Builders, garages and farm workshops need quick heat in cold, ventilated spaces with no fixed heating. They want a wheeled, direct-fired diesel space heater: a machine that burns diesel or kerosene and blows the hot gas and air straight into the room. One person fills it, rolls it over site floors and thresholds, plugs it in and sets a room temperature. It then cycles unattended through most of a shift, in dust and at -10 to +25 °C. If the flame fails, the fuel must stop by itself.

It plugs into an earthed CEE 7 socket, often on a long lead or a small generator. Between jobs it is stored under a bench or in a van.

We make heating and site equipment. We have a press shop, tube and wire bending, welding, brazing, powder coating and assembly. Regular suppliers offer castings, forgings, mouldings, extrusions, turned and sintered parts, rubber, glass, springs, motors, electronics and wiring.

| Target | Value |
|---|---|
| Yearly volume | 20,000 |
| Heat output | at least 18 kW |
| Running time on one fill, at full output | at least 7 h |
| Air moved | at least 380 m³/h |
| Length × width × height | at most 1,000 × 500 × 600 mm |
| Mass, empty | at most 22 kg |
| Force to lift the handle, full tank | at most 120 N |
| Supply | 230 V, 50 Hz, at most 230 W |
| Air inlet | no opening admits a 12 mm finger |
| Fuel off after flame failure | within 10 s |
| Electrical safety | EN 60335-1 |
| Works cost | at most EUR 120 |

---

**What 20 kW asks for**

I design for 20 kW, to leave room over the 18 kW limit. Diesel gives about 10 kWh per litre, so the burner uses 2.0 L/h, and 7 h needs 14 L that the pickup can reach. Full, that fuel is a large part of the weight, so where it sits decides the lifting force. The worst loads are 120 N upward at the grip, and the full heater rolling over a threshold on two wheels.

**Fuel below, fire above**

I lay a barrel 760 long and 206 across over a flat tank. The alternative is a tank behind the air inlet. With the axle in the same place and the grip at the length limit, its 146 N of fuel alone would take about 120 N at the grip. Under the barrel, the fuel's centre is only 177 mm behind the axle.

The low tank also stops the fuel. Its full level is 169 mm below the nozzle, so fuel drains back when suction stops and no shut-off valve is needed. That serves the cost aim. How far the barrel warms the fuel isn't shown; the test firing must compare it with the flash point, at least 55 °C for diesel and 38 °C for kerosene.

The tank is two drawn steel halves, seam welded at a 730 × 312 flange. A blow-moulded tank would be lighter, but it could not carry the barrel and cart without a separate chassis. The steel one is the chassis. It holds 17.7 L up to the foot of the filler neck, with about 1.2 L of air above that under the raised deck. The pickup leaves about 1.4 L, with any water, so 16.3 L can be burnt.

**Atomising without a fine hole**

A pressure jet at 10 bar would pass 2 L/h through a hole of roughly 0.15 to 0.25 mm, which site dirt blocks. I use low-pressure air instead. It leaves through a ring between a 2.4 orifice and a 2.0 jet, sucks fuel through a 0.7 bore and tears it into spray. The lift from the pickup is at most about 262 mm, or 22 mbar. I estimate the nozzle's suction at 50 mbar, still to be tested.

The ring's area is 1.4 mm², which passes roughly 17 L/min at 0.32 bar. A four-vane pump, 63 in the bore and 13 wide, displaces about 42 L/min, which leaves a margin for leakage. A spring-loaded ball spills the rest: 0.45 N on a 14 mm² seat opens at 0.32 bar. Rotor and vanes are bought in carbon-graphite, which runs dry.

**One motor for fan and pump**

A separate compressor would need a second motor. One bought motor with two shaft ends drives the fan at the front and the pump behind. Motor, igniter and electronics take 160 + 25 + 3 W, or about 190 W. The six-bladed aluminium fan is 192 across in a 204.4 bore.

**Keeping the fire off the shell**

The chamber is a stainless tube 160 across. At about 450 °C it could radiate up to 15 kW/m² at the painted shell, so a heat shield stands between them. Air flows on both sides of it, through gaps of 10.9 and 10.7 mm. The shield is galvanised steel, because stainless would cost more and the air cools it. Zinc limits it to about 200 °C, which the test firing must confirm.

The chamber grows about 2.3 mm between its front and rear stays. The rear three are screwed to the shield and the front three slide. The shield's front hangers likewise have 2 mm of play each way.

**Rolling and standing**

A frame of one bent 19 × 1.2 tube carries the axle 292 mm from the hot end and a foot at about 820 mm. A second tube forms the handle. Both bolt to the tank's flange. The full heater weighs about 334 N, centred near 470 mm, so it stands between axle and foot. At the grip it takes 334 × 178 / 595 = 100 N.

With 120 N at the grip, each side of the handle bends by 60 N × 197 mm at its rear bolt. The drilled tube there sees about 70 MPa, or 175 at the hole's edge with a notch factor of 2.5, against a yield of 235. The shock of a threshold on axle, frame and wheels must still be worked out before release.

**Guarding and control**

Radial wires close the inlet, 10.7 mm apart at the widest. The middle plate's three holes are 11 mm, for the pressure key, the gauge and the welding jig.

A photocell looks across the root of the flame, tilted 40 degrees. If it sees no flame within about 5.5 s, the control board's circuit is to stop motor and igniter, with a safety relay in series with both. That circuit is still to be drawn. A thermal cut-out guards against overheating. Wires bond the covers, lower shell, motor and chamber to earth.

**Processes at 20,000 a year**

This volume pays for press tools and moulds.
- The tank halves are drawn, so they have sloped walls and large corners, and are pierced afterwards.
- Shells, chamber and shield are cut flat and rolled, each in one thickness. The shells are 0.8 mm; at 1.5 they would add about 3 kg and break the mass limit.
- Saddles, covers, stays, hangers and fan come from progressive dies, with bend reliefs where folds meet a web.
- The burner head is die cast with draft, and its stepped bore is drilled. The nozzle is turned brass.
- The pump ring is sintered to one outline, then ground. The pump cover is moulded and its running face turned flat.
- Hubs and trims are moulded polypropylene, and tyres are pressed rubber.

Motor, capacitor, igniter, sensors, switch, hoses, vent valve, gauge and fasteners are bought in standard sizes.

**Order of assembly**

Weld and braze the tank with its saddles, neck and drain boss, leak test it and coat it. Bolt on frame and handle, then fit axle, wheels and tank fittings. Screw the lower shell to the saddles. Build motor, pump, fan and bracket as one unit and lower it in, then do the same with chamber, shield and burner. Connect hoses and wires. Close the control panel, back cover, guard and upper shell. Last, set the air pressure, test-fire, and test earthing and flame cut-off.

**Check against the brief**

- Heat output: to be tested; designed for 20 kW.
- Running time: met at the designed 2.0 L/h, 16.3 / 2.0 = 8.1 h; the test firing must confirm the fuel rate.
- Air moved: to be tested. Hand sums give 375 to 400 m³/h, good to about 15%, so it may miss 380. Before release, the fan blades modelled here must be reshaped for about 450 m³/h, as 380 / 0.85 = 447, and shown to move 380 in this barrel, with the motor still drawing no more than its rated 160 W.
- Size: met, 896 × 436 × 490 mm, within 1,000 × 500 × 600. The cord hung over the handle reaches about 516 high.
- Empty mass: met, 19.2 kg of 22.
- Lifting force: met, about 100 N of 120.
- Supply: to be tested with the reshaped blades; designed for about 190 W at 230 V.
- Inlet: met, 11 mm at the largest opening, under 12.
- Flame failure: to be tested; the controller is to allow about 5.5 s.
- EN 60335-1: to be tested.
- Works cost: not costed; parts and labour must be priced against EUR 120 before release. The fuel system without a shut-off valve, the single motor and the galvanised shield serve it.
- Volume: the press tools and moulds suit 20,000 a year.
- Site use: to be tested, with starts at -10 °C on either fuel, a dusty shift of cycling, a long lead, a small generator, and a van ride for leaks.

Some weak spots stay open. The grip is only 480 mm above the floor, so every adult stoops; the buyer must still be asked whether it should extend. The last 1.4 L stays in the tank. Spray angle, pump leakage and the temperatures of shell, burner and sensors are estimates until the test firing.

design.py (build123d, millimetres) builds the pieces and their assembly, and ends with product, the parts list, where each made piece names the folder of its shop programs. Its other words: bodies: what moves as one, the first standing still; joins: how the copies of a body hold; joints: a tree, each at 0 in the pose drawn; holds_by: the pair that keeps a setting, or hand, or load; followers: pushed along until they touch; springs: their two ends; cables: drawn only; order: each copy with the way it comes from, and how far; show: about six seconds of the product at work; comes_out: pulls right out; slack: loose by nature, but captive; along: threaded on before the wire is fixed; in_place: wound, tied or threaded where it sits; carries: the load of its use; yearly: how many are made in a year; spec: the ratings, loads, sizes and flows of such a product; tolerances: datums, sizes and fits that matter, by piece. Part 1 of 3:

FILE: design.py
"""Direct-fired diesel space heater, 20 kW, on a wheeled 18 litre tank."""
from math import cos, radians, sin, sqrt, tan

from build123d import *


# Barrel. Angles round it count from the far side (0) over the top (90) to the near side (180).
AXIS_Z, BARREL_L, BARREL_R, SHELL_T = 377, 760, 103, 0.8
BORE_R = BARREL_R - SHELL_T
UPPER_REACH, UPPER_LIP, LOWER_REACH = 118.6, 12, 116
SEAM_XS, SEAM_Y = (30, 437, 587, 737), 110
GUARD_SCREW_X, GUARD_ANGLES = 744, (45, 135, 225, 315)
MOUNT_XS, MOUNT_ANGLES = (614, 684), (198, 342)
AIR_ANGLE, FUEL_ANGLE, FUEL_X = 284, 256, 490
HOSE_HOLES = ((660, AIR_ANGLE), (450, AIR_ANGLE), (FUEL_X, FUEL_ANGLE))
WIRE_HOLES = ((450, FUEL_ANGLE), (520, AIR_ANGLE), (592, FUEL_ANGLE))  # sensors, spark, motor
SHELL_HOLE, CLEAR, PILOT = 16, 4.5, 3.2
SCREW_SLOT = (7.5, 5)  # under each screw into a saddle, for the scatter of its weld

# Tank, about the middle of its seam
TANK_X, SEAM_Z, TANK_T, WALL_DRAFT = 469, 158, 1, 2
RIM, TUB = (730, 312, 50), (700, 262, 40)
TUB_DEPTH, SHOULDER_H, PAD_H, DECK_H = 52, 46, 53, 60
DECK, DECK_SLOPE, PAD = (640, 208, 20), 35, (76, 80, 12)
DECK_Z = SEAM_Z + DECK_H
FILLER, SCALLOP_R = (-131, -100), 36
PICKUP, PICKUP_HOLE, PICKUP_D, PICKUP_BORE, PICKUP_L = (FUEL_X - TANK_X, -30), 14, 6, 4, 120
GAUGE, GAUGE_HOLE = (281, 65), 24
DRAIN, DRAIN_D, DRAIN_HOLE, DRAIN_BOSS, DRAIN_SEAL_T = (-300, 0), 12, 16, 8, 1.5  # at the end that sinks when the handle is lifted
NECK_D, NECK_PITCH, NECK_H, NECK_RELIEF = 42, 3, 18, 4.5
NECK_COLLAR, NECK_BORE, NECK_SEAT, NECK_SPIGOT = 45, 33, 35.5, 38
CAP_R, CAP_VALLEY, CAP_H, CAP_T, CAP_LOBES, CAP_TURN = 27, 24, 18, 0.6, 8, -12
CAP_LIP, CAP_WEB, CAP_FLOOR, CAP_THREAD_END, CAP_RING_R = 1.8, 1.6, 2.2, 12.7, 23.2
CAP_GROOVE, CAP_SEAL_BORE, CAP_SEAL_T, VENT_D, VENT_SEAT = 2.4, 32, 2, 6, 3  # the groove stops short of the seal's moulded seat
CAP_RING_H = CAP_H - CAP_T
STRAINER_D, STRAINER_H, STRAINER_LIP, STRAINER_T, STRAINER_TAPER, MESH_T = 35.2, 70, 1.5, 1.4, 3.3, 0.3

# Cart
TUBE_D, TUBE_WALL, TUBE_BEND = 19, 1.2, 38
RAIL_Y = 149  # leaves the seam welder's wheels 12 of flat flange inside the bolt holes
FRAME_Z, HANDLE_Z = SEAM_Z - TANK_T - TUBE_D / 2, SEAM_Z + TANK_T + TUBE_D / 2
FRAME_KNEE_X, FRAME_HIP_X, LEG_ANGLE = 352, 740, 60
HANDLE_END_X, HANDLE_KNEE_X, HANDLE_ANGLE, GRIP_Z = 551, 735, 64, 480
FRAME_BOLT_XS = (389, 504)
HANDLE_BOLT_XS = (582, 690)  # the rear bolt stands clear of the bend
BOLT_HOLE = 6
AXLE_X, AXLE_D, WHEEL_Y, WHEEL_R, TYRE_W = 292, 10, 196, 90, 36
RIM_R, WEB_T, BOSS_OUT, CLIP_Z, CLIP_D, CLIP_W = 78, 3, 10, 12.4, 8, 1.05
SPACER, AXLE_L = (14, 10.4, WHEEL_Y - RAIL_Y - (TYRE_W + TUBE_D) / 2 - 0.5), 2 * (WHEEL_Y + 16)
TRIM_R, TRIM_T, SPOKES, WINDOW_R, WELL_DEPTH, TRIM_TURN = 77, 2, 6, 66, 6, 40
SNAP_R, SNAP_BEAD, STRETCH = 74, 0.8, 0.5
RIDGE_R, RIDGE_Z, RIDGE_T = RIM_R + 3, 2 - TYRE_W / 2, 1.6

# Control box; places on the panel count from the middle of its lower edge
BOX_X, BOX_L, BOX_Y, BOX_H, BOX_T, BOX_LIP = 565, 300, 95, 88, 1, 19
BOX_SCREW_IN, BOX_SCREW_YS = 9, (11, 78)
SADDLE_T, SADDLE_TAB, SADDLE_ANGLES = 1.5, 22, (235, 305)
DIAL, LAMP, DISPLAY, SWITCH = (-85, 31), (-85, 64), (-46, 60), (110, 29)
WINDOW, SWITCH_CUT = (30, 24), (22, 30)
TICKS, TICK, TICK_R, DIAL_SET = range(-30, 211, 30), (3, 0.8), 23.5, -15
GLAND, PROBE = (-45, 30), (55, 26)  # on the rear saddle: y, and height over the deck
EARTH, BOND, COVER_BOND, SHELL_BOND_X = (10, 24), (30, 24), (110, 70), 630
IGNITER, IGNITER_PITCH = (10, 30), 54
BOARD_X, BOARD_Y, BOARD_T, STANDOFF_H = (-118, 78), (6, 76), 1.6, 10
BOARD_SCREWS = [(x, y) for x in (-110, 72) for y in (12, 70)]
# Place and pin pitch of the JST VH, XH and PH plugs; no two are alike, so none can be put on another's pins
PLUGS = {"mains": (56.5, 57, 7.92), "igniter": (20, 27, 11.88), "motor": (20, 40, 15.84), "cut-out": (20, 14, 19.8),
         "photocell": (-110, 52, 2.5), "probe": (-110, 40, 2)}
FUSE, POWER = (53, 45), (3.3, 57.5)

# Inlet guard
GUARD_X, GUARD_RIM_X, GUARD_WIRE, HAIRPINS = 781, 762, 2, 24
RIM_WIRE, FACE_WIRE, FACE_RING_R, GUARD_PLATE_D = 3, 4, 88, 86
TAB_W, TAB_T, TAB_L, TAB_PITCH = 10, 1.2, 26, 14
TAB_R = sqrt(BORE_R**2 - (TAB_W / 2) ** 2)
RIM_RING_R = TAB_R - TAB_T - RIM_WIRE / 2
GUARD_R = RIM_RING_R - (RIM_WIRE + GUARD_WIRE) / 2

# Chamber and burner
CHAMBER_X, CHAMBER_L, CHAMBER_R, HOT_T, HOT_RIM = 30, 374, 80, 0.8, 16
SHIELD_X, SHIELD_L, SHIELD_R, SHIELD_T = 14, 390, 91.5, 0.6
STAY_XS, STAY_ANGLES, STAY_W, STAY_PAD, STAY_T = (60, 372), (90, 210, 330), 16, 12, 1.2  # the rear stays are screwed to the shield, the front ones slide in it
HANGER_XS, HANGER_W, HANGER_PLAYS = (90, 350), 20, (4, 0.6)  # the front hangers slide as the shield warms
CONE_R, CONE_H, OUTLET_RS, OUTLET_ARC = 54, 14, (59, 73), 76
THROAT_D, AIR_HOLE_D, AIR_HOLE_R, WELD_NUT_HOLE = 50, 19, 57, 6
PLATE_X = CHAMBER_X + CHAMBER_L - HOT_RIM
BURNER_X = PLATE_X + HOT_T
SENSOR_ANGLES, SENSOR_H, SENSOR_D, SENSOR_PITCH, BRACKET_W, BRACKET_L = (120, 0), 21, 16, 24, 24, 40
SIGHT_R, SIGHT_D, SIGHT_TILT = 50, 10, 40
FIN_H, DISC_T, DISC_R, GATE_FLAT, FIN_R, BURNER_L = 14, 3, 43, 0.6, 34.5, 52
BURNER_SCREWS, PLUG_ANGLE, PLUG_R, PLUG_SCREW_R, PLUG_BOSS = (90, 210, 330), 60, 19, 34, 4
CHAMBER_BOND, LUG_T = BURNER_SCREWS[1], 0.8  # the chamber's earth lug lies under this screw, on the burner's air-cooled disc
ELECTRODE_IN, ELECTRODE_L = 11, 17  # the slanted ends reach just into the spray's 60 degree cone
NOZZLE_D, NOZZLE_TAP, AIR_ROOM_Z, SEAL_D, SEAL_Z, PORT_Z, PORT_Y = 14, 8, 30, 8.5, 37.6, 26.5, 15
COLLAR_D, STEM_D, STEM_L, STEM_STEP, JET_D = 10.5, 4, 25, 5, 0.7
WAYS, WAY_W, WAY_ROOT, WAY_LEAD = 4, 1, 8, 12  # helical grooves round the collar, which spin the air
SEAL_SPRING, SLEEVE = (7.5, 10, 0.8), (8, 3.8, 7.6)  # the sleeve grips the stem, clears the bore, and seals with its end on the bore's cone

# Motor, fan and vane pump
MOTOR_X, MOTOR_L, MOTOR_R, SHAFT_D, SHAFT_FLAT, MOTOR_FOOT, MOUNT_T = 590, 100, 45, 8, 3, 48, 1.5
BEAD_XS, BEAD, BEAD_H = (610, 647, 684), (156, 4, 1.9), 5
MOTOR_SCREWS = [(x, y) for x in (623, 671) for y in (-15, 15)]
CAPACITOR, MOTOR_BOX_X = (666, -68), 612
FAN_X, FAN_T, FAN_R, BLADES, BLADE_PITCH, RIVET_R = 570, 1.5, 96, 6, 32, 13
HUB_L, HUB_FLANGE, HUB_R, SET_SCREW_Z = 15, 2.5, 9, 9.5
PUMP_X = MOTOR_X + MOTOR_L
RING_W, RING_BORE, ROTOR_D, ROTOR_GAP, SIDE_PLAY = 13, 63, 56, 0.1, 0.03  # the ring is set to the gap by a feeler gauge
ECCENTRIC = (RING_BORE - ROTOR_D) / 2 - ROTOR_GAP
VANE_L, VANE_T, SLOT_R, VANE_ANGLES = 18.5, 3, 9, (45, 135, 225, 315)
PUMP_SCREW_R, RING_SCREW_R, LID_SCREW_R = 40, 38, 36.5
COVER_SCREWS, LID_SCREWS = (30, 90, 150, 210, 270, 340), (60, 120, 240, 310)  # uneven, so that each cover goes on one way only
COVER_T, ROOM_R, ROOM_WALL, FILTER_RIB, FILTER_T = 3, 32, 2.5, 2, 8
ROOM_H = FILTER_RIB + FILTER_T
GASKET_T, GASKET_SET, LID_H, LID_T = 3, 2.4, 6.5, 2.2  # the gasket is thick and soft, so that it follows the cover between its screws
COVER_X = PUMP_X + RING_W
LID_X = COVER_X + COVER_T + ROOM_H + GASKET_SET
RELIEF, TEST_PORT, OUTLET, PORT_H = (13, 18), (21.5, 0), (13, -18), 17
SEAT_Z, RELIEF_H, RELIEF_BORE, BALL_D, RELIEF_SPRING = 8, 31, 6.8, 6, (4.5, 9, 0.3)
BALL_Z = SEAT_Z - 1.5 + BALL_D / 2 * sqrt(2)
HOSE_D, HOSE_BORE, HOSE_BEND, BARB_L = 9, 5, 15, 12

BASE = (Align.CENTER, Align.CENTER, Align.MIN)
TOP = (Align.CENTER, Align.CENTER, Align.MAX)
FLIP = Rot(180, 0, 0)
BARREL = Pos(0, 0, AXIS_Z)


def polar(r, angle):
    return r * cos(radians(angle)), r * sin(radians(angle))


def along(x):
    """On the barrel's axis at x, with z toward the inlet and y up."""
    return BARREL * Location(Plane.YZ.offset(x))


def radial(x, angle, r=BARREL_R):
    """At x, an angle and a radius about the x axis, with z pointing outward."""
    return Pos(x, 0, 0) * Rot(angle - 90, 0, 0) * Pos(0, 0, r)


def turned(*profile):
    """A solid of revolution about z from its (r, z) corners."""
    with BuildPart() as solid:
        with BuildSketch(Plane.XZ):
            with BuildLine():
                Polyline(*profile, close=True)
            make_face()
        revolve(axis=Axis.Z)
    return solid.part


def tube(d, bore, length):
    return turned((bore / 2, 0), (d / 2, 0), (d / 2, length), (bore / 2, length))


def circles(holes):
    with BuildSketch() as pattern:
        for x, y, d in holes:
            with Locations((x, y)):
                Circle(d / 2)
    return pattern.sketch


def bent(corners, radius, d, bore=0):
    """Wire, tube or hose bent through corners."""
    with BuildPart() as piece:
        with BuildLine() as path:
            FilletPolyline(*corners, radius=radius)
        with BuildSketch(Plane(corners[0], z_dir=Vector(corners[1]) - Vector(corners[0]))):
            Circle(d / 2)
            if bore:
                Circle(bore / 2, mode=Mode.SUBTRACT)
        sweep(path=path.wire())
    return piece.part


def rolled_section(r, t, z, start, end, reach, lip=0, both=True):
    """Sheet on the mid radius r from angle start to end."""
    corner = ((r - z * sin(radians(start))) / cos(radians(start)), z)
    with BuildSketch() as section:
        with BuildLine():
            FilletPolyline(*[(reach, -lip)] * bool(lip), (reach, z), corner, polar(r, start), radius=1.5 * t)
            arc = CenterArc((0, 0), r, start, end - start)
            if abs(end) < 90:
                Line(arc @ 1, arc @ 1 + arc % 1 * 1.5 * t)
            if both:
                mirror(about=Plane.YZ)
        trace(line_width=t)
    return section.sketch


def flange(leg, root, t, angle=90):
    """A bend of width root on the x axis, of inner radius t, and the sketch leg folded up beyond it."""
    hinge = Axis((0, 0, 2 * t), (1, 0, 0))
    with BuildPart() as fold:
        with BuildSketch(Plane.XZ):
            Rectangle(root, t, align=(Align.CENTER, Align.MIN))
        revolve(axis=hinge, revolution_arc=angle)
        extrude(leg.rotate(hinge, angle), t)
    return fold.part


def lug(width, length, holes=()):
    """A flange's leg with rounded outer corners and screw pilots."""
    with BuildSketch() as leg:
        Rectangle(width, length, align=(Align.CENTER, Align.MIN))
        fillet(leg.vertices().group_by(Axis.Y)[-1], 3)
        for hole in holes:
            with Locations(hole):
                Circle(PILOT / 2, mode=Mode.SUBTRACT)
    return leg.sketch


def flat_bore(play):
    """The motor shaft's section, round with one flat."""
    with BuildSketch() as section:
        Circle(SHAFT_D / 2 + play)
        split(bisect_by=Plane.YZ.offset(SHAFT_FLAT + play), keep=Keep.BOTTOM)
    return section.sketch


# ---------------------------------------------------------------- tank and cart

def tub(depth, inset):
    """The form of a drawn tank half: its outside, or its inside one sheet further in."""
    with BuildPart() as form:
        with BuildSketch(Plane.XY.offset(-10)):
            RectangleRounded(*RIM)
        extrude(amount=10 + TANK_T - inset)
        with BuildSketch():
            RectangleRounded(*TUB)
            offset(amount=-inset)
        extrude(amount=depth - inset, taper=WALL_DRAFT)
        fillet(form.faces().filter_by(Plane.XY).sort_by(Axis.Z)[1].inner_wires()[0].edges(), 3 + inset)
        fillet(form.edges().group_by(Axis.Z)[-1], 12 - inset)
    return form.part


def decked_tub(inset):
    """The top half's form, with the filler pad and the deck that the saddles stand on."""
    with BuildPart() as form:
        add(tub(SHOULDER_H, inset))
        with BuildSketch(Plane.XY.offset(SHOULDER_H - 16)):
            with Locations((FILLER[0], FILLER[1] + 12)):
                RectangleRounded(*PAD)
            offset(amount=-inset)
        extrude(amount=PAD_H - SHOULDER_H + 16 - inset, taper=WALL_DRAFT)
        fillet(form.edges(Select.NEW), 3 + inset)
        fillet(form.edges().group_by(Axis.Z)[-1], 4 - inset)
        with BuildSketch(Plane.XY.offset(DECK_H - inset)) as deck:
            RectangleRounded(*DECK)
            with Locations(FILLER):
                Circle(SCALLOP_R, mode=Mode.SUBTRACT)
            fillet(deck.vertices().sort_by_distance((*FILLER, 0))[:2], 8)
            offset(amount=-inset * tan(radians(45 - DECK_SLOPE / 2)))
        extrude(amount=DECK_H - SHOULDER_H + 0.5, dir=(0, 0, -1), taper=-DECK_SLOPE)
        fillet(form.edges(Select.NEW), 3 + inset)
        fillet(form.edges().group_by(Axis.Z)[-1], 6 - inset)
    return form.part


RIM_HOLES = [(x - TANK_X, y, BOLT_HOLE) for x in FRAME_BOLT_XS + HANDLE_BOLT_XS for y in (-RAIL_Y, RAIL_Y)]
FLOOR_HOLES = [(*DRAIN, DRAIN_HOLE)]
DECK_HOLES = [(*FILLER, NECK_SPIGOT + 0.2), (*PICKUP, PICKUP_HOLE), (*GAUGE, GAUGE_HOLE)]


def tank_half(outside, inside, holes):
    with BuildPart() as half:
        add(outside)
        add(inside, mode=Mode.SUBTRACT)
        extrude(circles(holes), DECK_H + 1, both=True, mode=Mode.SUBTRACT)
    return half.part


def make_tank_top():
    return tank_half(decked_tub(0), decked_tub(TANK_T), RIM_HOLES + DECK_HOLES)


def make_tank_bottom():
    return tank_half(tub(TUB_DEPTH, 0), tub(TUB_DEPTH, TANK_T), RIM_HOLES + FLOOR_HOLES)


def make_filler_neck():
    r, bore, seat, spigot, collar = NECK_D / 2, NECK_BORE / 2, NECK_SEAT / 2, NECK_SPIGOT / 2, NECK_COLLAR / 2
    return turned((bore, -3), (spigot, -3), (spigot, 0), (collar, 0), (collar, 2), (spigot, 2), (spigot, 2 + NECK_RELIEF), (r, 2 + NECK_RELIEF),
                  (r, NECK_H - 1.8), (r - 1.8, NECK_H), (seat, NECK_H), (seat, NECK_H - 2), (bore, NECK_H - 2))


def strainer_cone(inset, floor):
    """The basket's form, inset from its outside, from floor above its foot up to the rim."""
    r, slope = NECK_BORE / 2 - 1 - inset, tan(radians(STRAINER_TAPER))
    z = floor - STRAINER_H
    return turned((0, z), (r + (z - STRAINER_LIP) * slope, z), (r, STRAINER_LIP), (0, STRAINER_LIP))


def make_strainer():
    """Four ribs moulded onto a mesh sock. It hangs by four lugs, and the tank's air leaves between them."""
    with BuildPart() as basket:
        with BuildSketch():
            with PolarLocations(0, 2, 45, 180):
                Rectangle(NECK_D, 6)
            Circle(STRAINER_D / 2, mode=Mode.INTERSECT)
        extrude(amount=STRAINER_LIP)
        add(strainer_cone(0, 0))
        with BuildSketch(Plane.XY.offset(-6)):
            with GridLocations(24, 24, 2, 2):
                Rectangle(20, 20)
        extrude(amount=STRAINER_H, dir=(0, 0, -1), taper=-0.6, mode=Mode.SUBTRACT)
        add(strainer_cone(STRAINER_T, 0))
        add(strainer_cone(STRAINER_T, STRAINER_T), mode=Mode.SUBTRACT)
    return basket.part


def make_strainer_mesh():  # the weave is left undrawn
    with BuildPart() as sock:
        add(strainer_cone(STRAINER_T, STRAINER_T))
        add(strainer_cone(STRAINER_T + MESH_T, STRAINER_T + MESH_T), mode=Mode.SUBTRACT)
    return sock.part


def cap_outline(inset):
    with BuildSketch() as grip:
        Circle(CAP_R)
        with PolarLocations(CAP_VALLEY + 12, CAP_LOBES, 180 / CAP_LOBES):
            Circle(12, mode=Mode.SUBTRACT)
        fillet(grip.vertices(), 5)
        offset(amount=-inset)
    return grip.sketch


def cap_form(inset, depth):
    with BuildPart() as form:
        extrude(Plane.XY.offset(-depth) * cap_outline(inset), depth + CAP_T - inset)
        fillet(form.edges().group_by(Axis.Z)[-1], 2.6 - inset)
    return form.part


def make_cap_shell():
    """Its rim is turned in under the ring."""
    with BuildPart() as cap:
        for inset, mode in ((0, Mode.ADD), (CAP_T, Mode.SUBTRACT)):
            form = cap_form(inset, CAP_H - inset)
            add(form.fillet(2 * CAP_T - inset, form.edges().group_by(Axis.Z)[0]), mode=mode)
        extrude(Plane.XY.offset(-CAP_H) * cap_outline(CAP_LIP), CAP_T, mode=Mode.SUBTRACT)
        Hole(0.6, 1)  # tank vent
    return cap.part


def cap_ring_moulding():
    """A cup with a seat for the vent valve, and a lobed flange that keys it in the shell."""
    r, mouth, core, end = CAP_RING_R, NECK_D / 2 + 0.3, NECK_D / 2 - 1.8, -CAP_THREAD_END
    with BuildPart() as ring:
        extrude(Plane.XY.offset(-CAP_RING_H) * cap_outline(CAP_T + 0.1), 2)
        split(bisect_by=Plane.YZ.offset(CAP_R - CAP_T - GATE_FLAT), keep=Keep.BOTTOM)
        chamfer(ring.edges().group_by(Axis.Z)[0], 0.4)
        add(turned((0, 0), (r - 1.6, 0), (r - 0.2, -1.4), (r, 2 - CAP_RING_H), (0, 2 - CAP_RING_H)))
        add(turned((0, 0), (VENT_D / 2 - 0.1, 0), (VENT_D / 2 - 0.1, -VENT_SEAT), (4.8, -VENT_SEAT), (5, -CAP_WEB), (CAP_SEAL_BORE / 2 - 0.1, -CAP_WEB),
                   (CAP_SEAL_BORE / 2, -CAP_FLOOR), (core - 0.2, -CAP_FLOOR), (core, end + 1.8), (mouth, end - 0.3), (mouth + 0.1, -CAP_RING_H), (0, -CAP_RING_H)), mode=Mode.SUBTRACT)
    return ring.part


def make_cap_ring():
    r, relief = NECK_D / 2, -CAP_FLOOR - NECK_RELIEF
    with BuildPart() as ring:
        add(cap_ring_moulding())
        add(turned((10, -CAP_GROOVE), (r + 0.2, -CAP_GROOVE), (r + 0.2, relief), (r, relief), (r, -CAP_RING_H), (10, -CAP_RING_H)), mode=Mode.SUBTRACT)
        Hole(VENT_D / 2)
    return ring.part


def make_cap_seal():
    return tube(NECK_D, CAP_SEAL_BORE, CAP_SEAL_T)


def make_pickup_tube():
    return tube(PICKUP_D, PICKUP_BORE, PICKUP_L)


def both_sides(near):
    """A tube's corners on the near side, and back again on the far side."""
    return [(x, -RAIL_Y, z) for x, z in near] + [(x, RAIL_Y, z) for x, z in reversed(near)]


AXLE_LEG = Vector(AXLE_X - FRAME_KNEE_X, WHEEL_R - FRAME_Z).normalized()
FRAME_PATH = both_sides([(AXLE_X + 18 * AXLE_LEG.X, WHEEL_R + 18 * AXLE_LEG.Y), (FRAME_KNEE_X, FRAME_Z), (FRAME_HIP_X, FRAME_Z),
                         (FRAME_HIP_X + (FRAME_Z - TUBE_D / 2) / tan(radians(LEG_ANGLE)), TUBE_D / 2)])
HANDLE_PATH = both_sides([(HANDLE_END_X, HANDLE_Z), (HANDLE_KNEE_X, HANDLE_Z),
                          (HANDLE_KNEE_X + (GRIP_Z - HANDLE_Z) / tan(radians(HANDLE_ANGLE)), GRIP_Z)])


def cart_tube(path, bolt_xs, z):
    with BuildPart() as piece:
        add(bent(path, TUBE_BEND, TUBE_D, TUBE_D - 2 * TUBE_WALL))
        with Locations(*[(x, y, z) for x in bolt_xs for y in (-RAIL_Y, RAIL_Y)]):
            Cylinder(BOLT_HOLE / 2, TUBE_D + 2, mode=Mode.SUBTRACT)
    return piece.part


def make_frame():
    with BuildPart() as frame:
        add(cart_tube(FRAME_PATH, FRAME_BOLT_XS + HANDLE_BOLT_XS, FRAME_Z))
        with Locations(Plane.XZ * Pos(AXLE_X, WHEEL_R)):
            Hole(AXLE_D / 2 + 0.15)
    return frame.part


def make_handle():
    return cart_tube(HANDLE_PATH, HANDLE_BOLT_XS, HANDLE_Z)


def make_axle():  # grooves for DIN 6799 clips
    r, end, groove = AXLE_D / 2, AXLE_L / 2, WHEEL_Y + CLIP_Z
    half = [(r, groove), (CLIP_D / 2, groove), (CLIP_D / 2, groove + CLIP_W), (r, groove + CLIP_W), (r, end - 0.5), (r - 0.5, end), (0, end)]
    return turned(*half, *[(x, -z) for x, z in reversed(half)])


def make_spacer():
    return tube(*SPACER)

def make_wheel_hub():
    w, web, bore, seat = TYRE_W / 2, WEB_T / 2, AXLE_D / 2 + 0.15, SNAP_R + 1
    with BuildPart() as hub:
        add(turned((bore, web), (bore + 0.1, BOSS_OUT), (bore + 3, BOSS_OUT), (bore + 3.2, web), (seat - 0.2, web), (seat, w - 5.5),
                   (SNAP_R + 0.2, w - 4.5), (seat, w - 3), (RIM_R - 0.3, w - 3), (RIM_R + 0.3, RIDGE_Z + RIDGE_T), (RIDGE_R, RIDGE_Z + RIDGE_T),
                   (RIDGE_R, RIDGE_Z), (seat + 0.3, RIDGE_Z), (seat - 0.2, -web), (bore + 3.3, -web), (bore + 3, -w), (bore + 0.2, -w)))
        fillet(hub.edges().filter_by(GeomType.CIRCLE).filter_by(lambda e: abs(e.center().Z) < WEB_T and e.radius > bore + 1), 1)
        with BuildSketch(Plane.XY.offset(-web)):
            with PolarLocations((RIM_R + bore) / 2, SPOKES, 30):
                Rectangle(RIM_R - bore - 3, 2)
        extrude(amount=-10, taper=1)
    return hub.part


def make_tyre():
    """Stretched onto the hub; six lips snap behind the hub's ridge."""
    w, groove = TYRE_W / 2, RIDGE_R + 0.6
    with BuildPart() as lip:
        with BuildSketch(Plane.XZ):
            Polygon((RIDGE_R + 0.2, -w), (RIDGE_R + 2, -w), (RIDGE_R + 2, RIDGE_Z), (RIDGE_R - 0.8, RIDGE_Z), align=None)
        revolve(axis=Axis.Z, revolution_arc=20)
    with BuildPart() as tyre:
        with BuildSketch(Plane.XZ) as section:
            Polygon((RIM_R + 0.3 - STRETCH, RIDGE_Z + RIDGE_T), (groove, RIDGE_Z + RIDGE_T), (groove, -w), (WHEEL_R, -w), (WHEEL_R, w),
                    (SNAP_R + 1, w), (SNAP_R + 1, w - 3), (RIM_R - 0.3 - STRETCH, w - 3), align=None)
            fillet(section.vertices().group_by(Axis.X)[-1], 5)
            with Locations((WHEEL_R, 0)), GridLocations(0, 7, 1, 4):
                RegularPolygon(1, 4, mode=Mode.SUBTRACT)
        revolve(axis=Axis.Z)
        with PolarLocations(0, 6, 20):
            add(lip.part)
    return tyre.part


def trim_windows(grow):
    """The U-shaped openings between the spokes."""
    with BuildSketch() as window:
        with BuildLine():
            arc = CenterArc((34, 0), 8 + grow, 110, 140)
            Polyline(arc @ 1, arc @ 1 + arc % 1 * 45, arc @ 0 - arc % 0 * 45, arc @ 0)
        make_face()
        Circle(WINDOW_R + grow, mode=Mode.INTERSECT)
    with BuildSketch() as windows:
        with PolarLocations(0, SPOKES):
            add(window.sketch)
    return windows.sketch


def trim_wells(grow, top):
    """The windows' sloping walls, from top down."""
    with BuildPart() as wells:
        extrude(Plane.XY.offset(top) * trim_windows(grow + top * tan(radians(12))), top + WELL_DEPTH, dir=(0, 0, -1), taper=12)
    return wells.part


def make_wheel_trim():
    with BuildPart() as trim:
        add(turned((0, 0), (SNAP_R - 2.2, 0), (SNAP_R - 1.8, -8), (SNAP_R, -8), (SNAP_R + SNAP_BEAD, -6), (SNAP_R + SNAP_BEAD, -5.4), (SNAP_R, -4.4),
                   (SNAP_R + 0.1, 0), (TRIM_R, 0), (TRIM_R, 2), (TRIM_R - 1, 3.6), (TRIM_R - 3.5, 3.6), (WINDOW_R + 1, TRIM_T),
                   (21.5, TRIM_T), (20.5, 4), (18.5, 4), (17.5, 3), (16, 3), (15, 3.6), (0, 3.8)))
        extrude(Plane.XY.offset(TRIM_T) * trim_windows(2.8), 1.3)
        add(trim_wells(1.7, 0))
        add(trim_wells(0, 4), mode=Mode.SUBTRACT)
    return trim.part


# ---------------------------------------------------------------- housing

def shell(section, holes):
    with BuildPart() as half:
        with BuildSketch(Plane.YZ):
            add(section)
        extrude(amount=BARREL_L)
        with Locations(*[(x, y) for x in SEAM_XS for y in (-SEAM_Y, SEAM_Y)]):
            Hole(CLEAR / 2, 2)
        for x, angle, d in holes:
            with Locations(radial(x, angle)):
                Hole(d / 2, 3)
    return half.part


def make_upper_shell():
    section = rolled_section(BARREL_R - SHELL_T / 2, SHELL_T, SHELL_T, 2, 90, UPPER_REACH, UPPER_LIP)
    return shell(section, [(GUARD_SCREW_X, a, CLEAR) for a in GUARD_ANGLES[:2]])


SADDLE_XS = (BOX_X - BOX_L / 2 + BOX_SCREW_IN, BOX_X + BOX_L / 2 - BOX_SCREW_IN)
LOWER_SCREWS = [(x, a) for xs, angles in ((SADDLE_XS, SADDLE_ANGLES), (MOUNT_XS, MOUNT_ANGLES), ([GUARD_SCREW_X], GUARD_ANGLES[2:]))
                for x in xs for a in angles]


def make_lower_shell():
    section = rolled_section(BARREL_R - SHELL_T / 2, SHELL_T, -SHELL_T, -2, -90, LOWER_REACH)
    with BuildPart() as half:
        add(shell(section, [(*p, CLEAR) for p in LOWER_SCREWS[4:]] + [(*p, SHELL_HOLE) for p in HOSE_HOLES + WIRE_HOLES]))
        with BuildSketch(*[radial(*p) for p in LOWER_SCREWS[:4]]):
            SlotOverall(*SCREW_SLOT)
        extrude(amount=3, both=True, mode=Mode.SUBTRACT)
        for x, play in zip(HANGER_XS, HANGER_PLAYS):  # notches for the chamber
            with Locations((x, -LOWER_REACH), (x, LOWER_REACH)):
                Box(HANGER_W + play, 6, 4, mode=Mode.SUBTRACT)
    return half.part


def make_front_saddle(holes=()):
    t, deck, half = SADDLE_T, DECK_Z - AXIS_Z, BOX_Y - BOX_T - 2 * SADDLE_T
    top, hole_y = deck + BOX_H - 2 * BOX_T, BOX_SCREW_IN - 2 * t
    side_y, side_l = top - 40, 78
    with BuildPart() as saddle:
        with BuildSketch():
            Polygon((-half, deck + 2 * t), (half, deck + 2 * t), (half, top), (-half, top), align=None)
            Circle(BARREL_R, mode=Mode.SUBTRACT)
            with Locations(*[Rot(0, 0, a) * Pos(BARREL_R - 3, 0) for a in SADDLE_ANGLES]):
                Rectangle(6 + 4 * t, SADDLE_TAB + 6, mode=Mode.SUBTRACT)
            for (x, y), d in holes:
                with Locations((-x, deck + y)):
                    Circle(d / 2, mode=Mode.SUBTRACT)
        extrude(amount=t)
        with Locations(*[Rot(0, 0, a + 90) * Pos(0, -BARREL_R - 2 * t) for a in SADDLE_ANGLES]):
            add(flange(lug(SADDLE_TAB, 15, [(0, hole_y)]), SADDLE_TAB, t))
        with Locations(Pos(0, deck + 2 * t) * Rot(0, 0, 180)):
            add(flange(lug(2 * half - 10, 14), 2 * half - 10, t))
        for side in (-1, 1):
            with Locations(Pos(side * half, side_y) * Rot(0, 0, -90 * side)):
                add(flange(lug(side_l, 15, [(side * (side_y - deck - y), hole_y) for y in BOX_SCREW_YS]), side_l, t))
    return saddle.part


def make_rear_saddle():
    return make_front_saddle([(GLAND, 16.2), (PROBE, PICKUP_HOLE)])


COVER_HOLES = [(side * (BOX_L / 2 - BOX_SCREW_IN), y) for side in (-1, 1) for y in BOX_SCREW_YS]
IGNITER_HOLES = [(IGNITER[0] + side * IGNITER_PITCH / 2, IGNITER[1]) for side in (-1, 1)]


def side_cover():
    t = BOX_T
    with BuildPart() as cover:
        with BuildSketch(Plane.YZ):
            with BuildLine():
                FilletPolyline((0.5, -t / 2), (BOX_H - t / 2, -t / 2), (BOX_H - t / 2, -BOX_LIP), radius=1.5 * t)
            trace(line_width=t)
        extrude(amount=BOX_L / 2, both=True)
        with BuildSketch():
            with Locations(*COVER_HOLES):
                SlotOverall(*SCREW_SLOT)
        extrude(amount=-t, mode=Mode.SUBTRACT)
    return cover.part


def make_back_cover():
    with BuildPart() as cover:
        add(side_cover())
        with Locations(*IGNITER_HOLES):
            Hole(CLEAR / 2, BOX_T)
    return cover.part


def make_control_panel():
    with BuildPart() as panel:
        add(side_cover())
        with BuildSketch():
            with Locations(DIAL):
                Circle(4)
            with Locations(LAMP):
                Circle(2.7)
            with Locations(DISPLAY):
                RectangleRounded(WINDOW[0] + 0.4, WINDOW[1] + 0.4, 0.6)
            with Locations(SWITCH):
                RectangleRounded(SWITCH_CUT[0] + 0.3, SWITCH_CUT[1] + 0.3, 0.5)  # with room for the coat
        extrude(amount=-BOX_T, mode=Mode.SUBTRACT)
        with BuildSketch():
            with Locations(*[Pos(DIAL) * Rot(0, 0, a) * Pos(TICK_R, 0) for a in TICKS]):
                Rectangle(*TICK)
        extrude(amount=-0.2, mode=Mode.SUBTRACT)
    return panel.part


def make_display_window():
    with BuildPart() as window:
        with BuildSketch():
            RectangleRounded(WINDOW[0] + 6, WINDOW[1] + 6, 2)
        extrude(amount=-1.2)
        with BuildSketch():
            RectangleRounded(*WINDOW, 1)
        extrude(amount=2)
        chamfer(window.edges().group_by(Axis.Z)[-1], 0.6)
    return window.part


def pot_shaft_section(play):
    with BuildSketch() as section:  # 6 mm potentiometer shaft, 4.5 over the flat
        Circle(3 + play)
        split(bisect_by=Plane.YZ.offset(1.5 + play), keep=Keep.BOTTOM)
    return section.sketch


KNOB_H, KNOB_WALL, KNOB_R = 15, 2, 18
KNOB_ROOM = ((0, 0), (KNOB_R - 2.2, 0), (KNOB_R - 3.2, KNOB_H - KNOB_WALL), (0, KNOB_H - KNOB_WALL))


def make_knob():
    with BuildPart() as knob:
        add(turned((0, 0), (KNOB_R + 2, 0), (KNOB_R + 2, 1.5), (KNOB_R, 2.5), (KNOB_R - 0.9, KNOB_H - 1), (KNOB_R - 2, KNOB_H), (0, KNOB_H)))
        with PolarLocations(0, 36, 5), Locations(Pos(KNOB_R - 0.3, 0, 1.5) * Rot(0, -4, 0)):
            Cylinder(0.8, KNOB_H - 3, align=BASE)
        add(turned(*KNOB_ROOM), mode=Mode.SUBTRACT)
        add(turned((0, 5), (4.6, 5), (4.8, KNOB_H - KNOB_WALL), (0, KNOB_H - KNOB_WALL)))
        extrude(Plane.XY.offset(5) * pot_shaft_section(0.08), KNOB_H - KNOB_WALL - 5, taper=0.55, mode=Mode.SUBTRACT)
        with Locations((1.7, 0, 6), *[(*polar(3.2, a), 6) for a in (120, 240)]):  # crush ribs, which alone grip the shaft
            Cone(0.2, 0.28, KNOB_H - KNOB_WALL - 6, align=BASE)
        with Locations((0, KNOB_R - 6.5, KNOB_H)):
            Box(1.4, 9, 1.2, mode=Mode.SUBTRACT)
    return knob.part


def make_control_board():
    with BuildPart() as board:
        with BuildSketch():
            with Locations((BOARD_X[0], -BOARD_Y[1])):
                Rectangle(BOARD_X[1] - BOARD_X[0], BOARD_Y[1] - BOARD_Y[0], align=Align.MIN)
            with Locations(*[(x, -y) for x, y in BOARD_SCREWS]):
                Circle(1.6, mode=Mode.SUBTRACT)
            with Locations((DIAL[0], -DIAL[1])), GridLocations(8.8, 0, 2, 1):  # the potentiometer's lugs
                Circle(1.05, mode=Mode.SUBTRACT)
            with Locations((FUSE[0], -FUSE[1])):
                Circle(1.35, mode=Mode.SUBTRACT)
        extrude(amount=BOARD_T)
    return board.part


HAIRPIN = [(*polar(GUARD_R, 90 / HAIRPINS), GUARD_RIM_X - GUARD_X - 3), (*polar(GUARD_R, 90 / HAIRPINS), 0), (0, 0, 0),
           (*polar(GUARD_R, -90 / HAIRPINS), 0), (*polar(GUARD_R, -90 / HAIRPINS), GUARD_RIM_X - GUARD_X - 3)]
HAIRPIN_BENDS = (8, 2.5, 8)


def make_guard_wire():
    return bent(HAIRPIN, HAIRPIN_BENDS, GUARD_WIRE)


def wire_ring(r, d):
    with BuildPart() as ring:
        Torus(r, d / 2)
    return ring.part


def make_guard_rim():
    return wire_ring(RIM_RING_R, RIM_WIRE)


def make_guard_ring():
    return wire_ring(FACE_RING_R, FACE_WIRE)


def make_guard_plate():
    with BuildPart() as plate:
        Cylinder(GUARD_PLATE_D / 2, SHELL_T, align=BASE)
        with Locations((0, 0), RELIEF, TEST_PORT):  # the welding jig's pin, and ways in for the key and the gauge
            Hole(5.5)
    return plate.part


def make_guard_tab():
    with BuildPart() as tab:
        with BuildSketch():
            with Locations((TAB_PITCH / 2, 0)):
                RectangleRounded(TAB_L, TAB_W, 1)
            with Locations((0, 0), (TAB_PITCH, 0)):  # it goes on either way round
                Circle(PILOT / 2, mode=Mode.SUBTRACT)
        extrude(amount=-TAB_T)
    return tab.part


# ---------------------------------------------------------------- chamber and burner

def rolled_tube(r, t, length):
    with BuildPart() as sheet:
        add(tube(2 * r, 2 * (r - t), length))
        with Locations((0, -r)):  # butt seam
            Box(0.1, 4, length, align=BASE, mode=Mode.SUBTRACT)
    return sheet.part


def make_chamber():
    return rolled_tube(CHAMBER_R, HOT_T, CHAMBER_L)


def make_heat_shield():
    with BuildPart() as shield:
        add(rolled_tube(SHIELD_R, SHIELD_T, SHIELD_L))
        with Locations(*[Rot(0, 0, a) * Pos(SHIELD_R, 0, STAY_XS[1] - SHIELD_X) * Rot(0, 90, 0) for a in STAY_ANGLES]):
            Hole(SCREW_SLOT[1] / 2, 3)
    return shield.part


def make_chamber_stay():
    reach = sqrt((SHIELD_R - SHIELD_T) ** 2 - (STAY_PAD / 2) ** 2)
    with BuildPart() as stay:
        with BuildSketch(Plane.YZ):
            add(rolled_section(CHAMBER_R + STAY_T / 2, STAY_T, STAY_PAD / 2 + STAY_T, 8.5, 17, reach - STAY_T / 2, STAY_PAD / 2, both=False))
        extrude(amount=STAY_W / 2, both=True)
        with Locations(radial(0, 0, reach)):
            Hole(PILOT / 2, 2)
    return stay.part


def make_chamber_hanger():
    with BuildPart() as hanger:
        with BuildSketch(Plane.YZ):
            add(rolled_section(SHIELD_R + HOT_T / 2, HOT_T, 0, 2.5, 12, LOWER_REACH - 1.6, 6, both=False))
        extrude(amount=HANGER_W / 2, both=True)
    return hanger.part


def pan_form(inset, cone=0):
    """The form of a shallow pan that fits the chamber, flat or with a cone in its floor."""
    r, slope = CHAMBER_R - HOT_T - inset, inset * CONE_H / 2 / (CONE_R - 14)
    floor = [(0, inset + cone), (14 + slope, inset + cone), (CONE_R + slope, inset)] if cone else [(0, inset)]
    with BuildPart() as form:
        with BuildSketch(Plane.XZ) as section:
            Polygon(*floor, (r, inset), (r, HOT_RIM), (0, HOT_RIM), align=None)
            fillet(section.vertices().filter_by(lambda v: v.X > 0 and v.Y < cone / 2 + 1), 3.2 - inset)
        revolve(axis=Axis.Z)
    return form.part


PLATE_HOLES = ([(0, 0, THROAT_D), (*polar(SIGHT_R, SENSOR_ANGLES[1]), SIGHT_D)] + [(*polar(AIR_HOLE_R, a), AIR_HOLE_D) for a in range(60, 360, 60)]
               + [(*polar(FIN_R, a), WELD_NUT_HOLE) for a in BURNER_SCREWS])


def make_rear_plate():
    with BuildPart() as plate:
        add(pan_form(0))
        add(pan_form(HOT_T), mode=Mode.SUBTRACT)
        extrude(circles(PLATE_HOLES), HOT_T, mode=Mode.SUBTRACT)
    return plate.part


def outlet_gaps():
    with BuildSketch() as gaps:
        for a in range(0, 360, 90):
            SlotArc(Edge.make_circle(sum(OUTLET_RS) / 2, start_angle=a + 51 - OUTLET_ARC / 2, end_angle=a + 39 + OUTLET_ARC / 2), OUTLET_RS[1] - OUTLET_RS[0])
    return gaps.sketch


def make_nose_cone():
    with BuildPart() as cone:
        add(pan_form(0, CONE_H))
        add(pan_form(HOT_T, CONE_H), mode=Mode.SUBTRACT)
        extrude(outlet_gaps(), 2, both=True, mode=Mode.SUBTRACT)
    return cone.part


def make_sensor_bracket():
    """A bridge along the sensor's axis, whose two feet stand aslant on the rear plate."""
    t, half, top, root = HOT_T, BRACKET_L / 2, SENSOR_H - HOT_T / 2, BRACKET_W / cos(radians(SIGHT_TILT))
    bends = Plane.XY.rotated((0, -SIGHT_TILT, 0)).offset(2 * t)
    with BuildPart() as bracket:
        with BuildSketch(Plane.YZ):
            with BuildLine():
                FilletPolyline((-half, -top), (-half, top), (half, top), (half, -top), radius=1.5 * t)
            trace(line_width=t)
        extrude(amount=BRACKET_W / 2, both=True)
        Hole(SENSOR_D / 2)
        with GridLocations(0, SENSOR_PITCH, 1, 2):
            Hole(1.1)
        split(bisect_by=bends)
        for turn in (0, 180):
            with Locations(bends * Pos(2 * t * tan(radians(SIGHT_TILT)), 0) * Rot(0, 0, turn) * Pos(0, half - t / 2) * Rot(-90, 0, 0)):
                add(flange(lug(root, 9), root, t))
    return bracket.part


AIR_PORT = Pos(0, -PORT_Y, PORT_Z) * Rot(88, 0, 0)  # square to the boss's drafted face
DRILL_POINT = tan(radians(31))


def burner_casting():
    """The finned disc and the nozzle's body, solid."""
    back = FIN_H + DISC_T
    with BuildPart() as head:
        add(turned((0, FIN_H), (DISC_R, FIN_H), (DISC_R - 0.2, back), (11.5, back), (10.4, back + 1.2), (9.9, 32), (6.2, 41), (5.8, BURNER_L), (0, BURNER_L)))
        split(bisect_by=Plane.YZ.offset(DISC_R - GATE_FLAT), keep=Keep.BOTTOM)
        with BuildSketch(Plane.XY.offset(FIN_H)):
            with PolarLocations(FIN_R, 6, 30):
                SlotOverall(19, 3.2, rotation=50)
        extrude(amount=-FIN_H, taper=2.5)
        with Locations(*[polar(FIN_R, a) for a in BURNER_SCREWS]):
            Cone(4.6, 5.2, FIN_H, align=BASE)
        with Locations((*polar(PLUG_SCREW_R, PLUG_ANGLE), FIN_H)):
            Cone(4, 4.3, PLUG_BOSS, align=TOP)
        with BuildSketch(Plane.XY.offset(back)):
            with Locations((0, -PORT_Y - (PORT_Z - back) * tan(radians(2)))):
                RectangleRounded(10.5, 9, 1.5, align=(Align.CENTER, Align.MIN))
        extrude(amount=PORT_Z + 5 - back, taper=2)
        with Locations(*[polar(FIN_R, a) for a in BURNER_SCREWS]):
            add(turned((0, 0), (3.1, 0), (2.4, FIN_H), (2.4, back), (0, back)), mode=Mode.SUBTRACT)
        with BuildSketch(Plane.XY.offset(FIN_H)):
            with Locations(Rot(0, 0, PLUG_ANGLE) * Pos(PLUG_R, 0)):
                SlotOverall(18, 8, rotation=90)
        extrude(amount=DISC_T, taper=-3, mode=Mode.SUBTRACT)
    return head.part


def make_burner_head():
    room, seal, port, mouth = (NOZZLE_D - 1) / 2, SEAL_D / 2, 2.5, FIN_H + NOZZLE_TAP
    with BuildPart() as head:
        add(burner_casting())
        add(turned((0, FIN_H), (NOZZLE_D / 2, FIN_H), (NOZZLE_D / 2, mouth), (room, mouth), (room, AIR_ROOM_Z),
                   (seal, AIR_ROOM_Z + (room - seal) * DRILL_POINT), (seal, SEAL_Z), (port, SEAL_Z + (seal - port) * DRILL_POINT),
                   (port, BURNER_L - 8), (3, BURNER_L - 8), (3, BURNER_L), (0, BURNER_L)), mode=Mode.SUBTRACT)
        with Locations(AIR_PORT):
            CounterBoreHole(port, 3, 7.5, 12)
        with Locations((*polar(PLUG_SCREW_R, PLUG_ANGLE), FIN_H)):
            Hole(2, PLUG_BOSS + 1)
    return head.part


# The jet stands out through the orifice. The ring between them is the air's narrowest place, so the air leaves it fast, sucks the fuel
# and, spinning, throws it out as a cone.
NOZZLE_HEX, NOZZLE_TIP, NOZZLE_THREAD, ORIFICE_D, SWIRL_D = 16, 12, 7, 2.4, 9.5
JET_TIP, JET_OUTER, JET_ROOT, FUEL_WAY = NOZZLE_TIP + 0.3, 2, 6, 2.4


def make_nozzle_head():
    r, seat, swirl = NOZZLE_D / 2, COLLAR_D / 2, SWIRL_D / 2
    floor = 1 - NOZZLE_TIP
    with BuildPart() as head:
        add(turned((ORIFICE_D / 2, -NOZZLE_TIP), (3, -NOZZLE_TIP), (9.5, -5.5), (9.5, 0), (r - 0.8, 0), (r - 0.8, 2), (r, 2), (r, NOZZLE_THREAD - 0.7),
                   (r - 0.7, NOZZLE_THREAD), (seat, NOZZLE_THREAD), (seat, -2), (swirl, -2), (swirl, floor + swirl * DRILL_POINT),
                   (ORIFICE_D / 2, floor + ORIFICE_D / 2 * DRILL_POINT)))
        with BuildSketch():
            RegularPolygon(NOZZLE_HEX / 2, 6, major_radius=False)
        extrude(amount=NOZZLE_TIP, both=True, mode=Mode.INTERSECT)
    return head.part


def make_nozzle_stem():
    collar, r, jet, tip, way = COLLAR_D / 2 + 0.015, STEM_D / 2, JET_D / 2, JET_OUTER / 2, FUEL_WAY / 2
    with BuildPart() as groove:
        with BuildLine() as helix:
            Helix(WAY_LEAD, WAY_LEAD, WAY_ROOT / 2, center=(0, 0, -WAY_LEAD / 2))
        with BuildSketch(Plane.XZ):
            with Locations((WAY_ROOT / 2, -WAY_LEAD / 2)):
                Rectangle(2, WAY_W, align=Align.MIN)
        sweep(path=helix.wire(), is_frenet=True)
    with BuildPart() as stem:
        add(turned((jet, -JET_TIP), (tip, -JET_TIP), (tip, -9.5), (2.5, -7.5), (2.5, -2), (collar - 0.15, -2), (collar, -1.5), (collar, 3), (3, 3),
                   (3, STEM_STEP), (r, STEM_STEP), (r, STEM_L - 0.3), (r - 0.3, STEM_L), (way, STEM_L),
                   (way, way * DRILL_POINT - JET_ROOT), (jet, jet * DRILL_POINT - JET_ROOT)))
        with PolarLocations(0, WAYS):
            add(groove.part, mode=Mode.SUBTRACT)
    return stem.part


def make_seal_spring():
    return tube(SEAL_SPRING[0], SEAL_SPRING[0] - 2 * SEAL_SPRING[2], SEAL_SPRING[1])


def make_seal_sleeve():
    return tube(*SLEEVE)

# ---------------------------------------------------------------- fan and pump

def mount_blank():
    with BuildPart() as mount:
        with BuildSketch(Plane.YZ.offset(MOUNT_XS[0] - 14)):
            add(rolled_section(BORE_R - MOUNT_T / 2, MOUNT_T, -MOTOR_FOOT - MOUNT_T / 2, -24, -13, 0))
        extrude(amount=MOUNT_XS[1] - MOUNT_XS[0] + 28)
        with Locations(*MOTOR_SCREWS):
            Hole(CLEAR / 2)
        with Locations((*CAPACITOR, -MOTOR_FOOT), *[radial(x, a, BORE_R) for x in MOUNT_XS for a in MOUNT_ANGLES]):
            Hole(PILOT / 2, 3)
    return mount.part


def make_motor_mount():
    with BuildPart() as mount:
        add(mount_blank())
        for face, mode in ((-MOTOR_FOOT - MOUNT_T, Mode.ADD), (-MOTOR_FOOT, Mode.SUBTRACT)):  # stiffening beads across the span
            with BuildSketch(Plane.XY.offset(face - BEAD_H)):
                with Locations(*[(x, 0) for x in BEAD_XS]):
                    RectangleRounded(*BEAD, rotation=90)
            extrude(amount=BEAD_H, taper=-45, mode=mode)
    return mount.part


def make_fan():
    """Each blade is bent up from a tapered arm, and its bend ends in a round relief."""
    root, neck, lead, relief, tip = 48, 38, 18, 7, FAN_R - 1
    with BuildSketch() as blade:
        Polygon((-root / 2, 0), (root / 2, 0), (root / 2, 4), (14, 47), (-9, 52), (-root / 2, 10), align=None)
        fillet(blade.vertices().filter_by(lambda v: v.Y > 0), 10)
    with BuildPart() as fan:
        with BuildSketch() as spider:
            with PolarLocations(0, BLADES):
                with BuildSketch(mode=Mode.PRIVATE) as arm:
                    Polygon((0, 0), (0, -neck), (tip, -lead), (tip, 0), align=None)
                    fillet(arm.vertices().group_by(Axis.X)[-1].sort_by(Axis.Y)[0], 8)
                add(arm.sketch)
            with PolarLocations(tip - root - relief, BLADES):
                Circle(relief, mode=Mode.SUBTRACT)
            fillet(spider.vertices().sort_by_distance((0, 0, 0))[:BLADES], 2)
            Circle(SHAFT_D / 2 + 0.25, mode=Mode.SUBTRACT)
            with PolarLocations(RIVET_R, 3, 60):
                Circle(1.55, mode=Mode.SUBTRACT)
        extrude(amount=FAN_T)
        with PolarLocations(tip - root / 2, BLADES):
            add(flange(blade.sketch, root, FAN_T, BLADE_PITCH))
    return fan.part


def hub_blank():
    with BuildPart() as hub:
        add(turned((0, 0), (RIVET_R + 5, 0), (RIVET_R + 5, HUB_FLANGE), (HUB_R, HUB_FLANGE), (HUB_R, HUB_L), (0, HUB_L)))
        extrude(flat_bore(0.05), HUB_L, mode=Mode.SUBTRACT)
        with PolarLocations(RIVET_R, 3, 60):
            Hole(1.55)
    return hub.part


def make_fan_hub():
    with BuildPart() as hub:
        add(hub_blank())
        with Locations(Pos(HUB_R, 0, SET_SCREW_Z) * Rot(0, 90, 0)):
            Hole(2, HUB_R)
    return hub.part


def ring_blank(stock=0):
    with BuildPart() as ring:
        with BuildSketch(Plane.XY.offset(-stock)):
            Circle(MOTOR_R)
            with Locations((0, -ECCENTRIC)):
                Circle(RING_BORE / 2 - stock, mode=Mode.SUBTRACT)
        extrude(amount=RING_W + 2 * stock)
        with Locations((0, 0, RING_W + stock)), PolarLocations(RING_SCREW_R, 2):
            CounterBoreHole(2.4, 3.9, 4.5 + stock)
    return ring.part


def make_pump_ring():
    with BuildPart() as ring:
        add(ring_blank())
        with Locations(*[polar(PUMP_SCREW_R, a) for a in COVER_SCREWS]):
            Hole(2)
    return ring.part


def vane_tip(angle):
    """How far from the shaft a vane's round tip touches the ring."""
    x, y = polar(ECCENTRIC, angle)
    return sqrt((RING_BORE / 2 - VANE_T / 2) ** 2 - x**2) - y + VANE_T / 2 - 0.01


def filter_room(inset):
    """The outlet room's D shape; the intake room is its mirror image."""
    with BuildSketch() as room:
        Circle(ROOM_R - inset)
        split(bisect_by=Plane.YZ.offset(ROOM_WALL / 2 + inset))
        fillet(room.vertices(), 1)
    return room.sketch


def filter_housing():
    with BuildSketch() as outline:
        Circle(ROOM_R + ROOM_WALL)
        with Locations(*[Rot(0, 0, a) * Pos(LID_SCREW_R - 3, 0) for a in LID_SCREWS]):
            SlotOverall(13.6, 7.6)
    return outline.sketch


LID_HOLES = [polar(LID_SCREW_R, a) for a in LID_SCREWS]


def make_pump_cover(stock=0):
    """Moulded with stock on the rotor's side, and faced flat."""
    top = Plane.XY.offset(COVER_T + ROOM_H)
    with BuildPart() as cover:
        with Locations((0, 0, COVER_T)):
            Cylinder(MOTOR_R, COVER_T + stock, align=TOP)
        extrude(Plane.XY.offset(COVER_T) * filter_housing(), ROOM_H, taper=0.6)
        with BuildSketch(top):
            with PolarLocations(0, 2):
                add(filter_room(0))
            with Locations(*LID_HOLES):
                Circle(1.5)
        extrude(amount=-ROOM_H, taper=0.6, mode=Mode.SUBTRACT)
        with BuildSketch(Plane.XY.offset(COVER_T)):  # ribs that hold the filters off the ports
            with GridLocations(28, 18, 2, 2):
                SlotOverall(16, 1.6)
        extrude(amount=FILTER_RIB)
        with BuildSketch():
            for middle in (-4, 184):
                SlotArc(Edge.make_circle(ROTOR_D / 2 + 1, start_angle=middle - 34, end_angle=middle + 34), 4)
            with Locations(*[polar(PUMP_SCREW_R, a) for a in COVER_SCREWS]):
                Circle(CLEAR / 2)
        extrude(amount=COVER_T, both=True, mode=Mode.SUBTRACT)
    return cover.part


def filter_pad(thickness):
    with BuildPart() as pad:
        extrude(filter_room(-0.3), thickness)  # squeezed against the walls, so that no air goes round
    return pad.part


def make_intake_filter():
    return filter_pad(FILTER_T)


def make_output_filter():
    return filter_pad(FILTER_T / 2)


def make_filter_gasket():
    with BuildPart() as gasket:
        with BuildSketch():
            Circle(ROOM_R + ROOM_WALL)
            with Locations(*LID_HOLES):
                Circle(3 + GASKET_T)
                Circle(3, mode=Mode.SUBTRACT)
            with PolarLocations(0, 2):
                add(filter_room(1.5), mode=Mode.SUBTRACT)
        extrude(amount=GASKET_T)
    return gasket.part


def lid_moulding():
    """The filter cover before its ports are tapped."""
    floor = LID_H - LID_T
    with BuildPart() as lid:
        extrude(filter_housing(), LID_H, taper=0.6)
        with BuildSketch():
            with PolarLocations(0, 2):
                add(filter_room(0))
        extrude(amount=floor, taper=1, mode=Mode.SUBTRACT)
        with Locations(*LID_HOLES):
            Cone(1.95, 2.05, LID_H, align=BASE, mode=Mode.SUBTRACT)
            add(turned((1.95, 0), (2.8, 0), (2.75, -GASKET_SET), (2, -GASKET_SET)))  # collars that set the gasket's squeeze
        with BuildSketch(Plane.XY.offset(floor)):  # air intake
            with Locations((-15, 0)), GridLocations(0, 7, 1, 5):
                SlotOverall(18, 4)
        extrude(amount=LID_T, mode=Mode.SUBTRACT)
        with Locations(TEST_PORT, OUTLET):
            add(turned((0, LID_H), (6, LID_H), (5.8, PORT_H), (0, PORT_H)))
            add(turned((0, floor), (2.2, floor), (2.35, PORT_H), (0, PORT_H)), mode=Mode.SUBTRACT)
        with Locations(RELIEF):
            add(turned((0, LID_H), (6.8, LID_H), (6.4, RELIEF_H), (0, RELIEF_H)))
            add(turned((0, floor), (1.55, floor), (1.5, SEAT_Z), (3.2, SEAT_Z + 1.7), (RELIEF_BORE / 2, RELIEF_H), (0, RELIEF_H)), mode=Mode.SUBTRACT)
    return lid.part


RELIEF_TAP, VENT_Z = 11.5, 14


def make_filter_cover():
    with BuildPart() as lid:
        add(lid_moulding())
        with Locations((*TEST_PORT, PORT_H), (*OUTLET, PORT_H)):
            Hole(3, PORT_H - LID_H + LID_T)
        with Locations((*RELIEF, RELIEF_H)):
            Hole(4, RELIEF_TAP)
        with Locations(Pos(RELIEF[0], RELIEF[1] + 4.5, VENT_Z) * Rot(90, 0, 0)):
            Hole(1.5, 3)
    return lid.part


def make_relief_spring():
    return tube(RELIEF_SPRING[0], RELIEF_SPRING[0] - 2 * RELIEF_SPRING[2], RELIEF_SPRING[1])


# ---------------------------------------------------------------- bought parts

def pan_screw(d, length, head, high, point=0):
    tip = [(0.4, -length), (d / 2, point - length)] if point else [(0.38 * d, -length), (d / 2, 0.12 * d - length)]
    with BuildPart() as screw:
        add(turned((0, -length), *tip, (d / 2, 0), (head / 2, 0), (head / 2, 0.45 * high), (0.43 * head, 0.78 * high), (0.3 * head, high), (0, high)))
        with Locations((0, 0, high)), PolarLocations(0, 2, 0, 180):
            Box(0.5 * head, 0.11 * head, 0.6 * high, align=TOP, mode=Mode.SUBTRACT)
    return screw.part


def tapping_screw(d, length):
    return pan_screw(d, length, 1.9 * d, 0.83 * d, 0.8 * d)


def socket_screw(d, length, head=0):
    with BuildPart() as screw:
        add(turned((0, -length), (0.42 * d, -length), (d / 2, 0.08 * d - length), (d / 2, 0), (0, 0)))
        if head:
            Cylinder(head / 2, d, align=BASE)
        with BuildSketch(Plane.XY.offset(d * bool(head))):
            RegularPolygon(d * (0.375 if head else 0.25), 6, major_radius=False)
        extrude(amount=-0.4 * d, mode=Mode.SUBTRACT)
    return screw.part
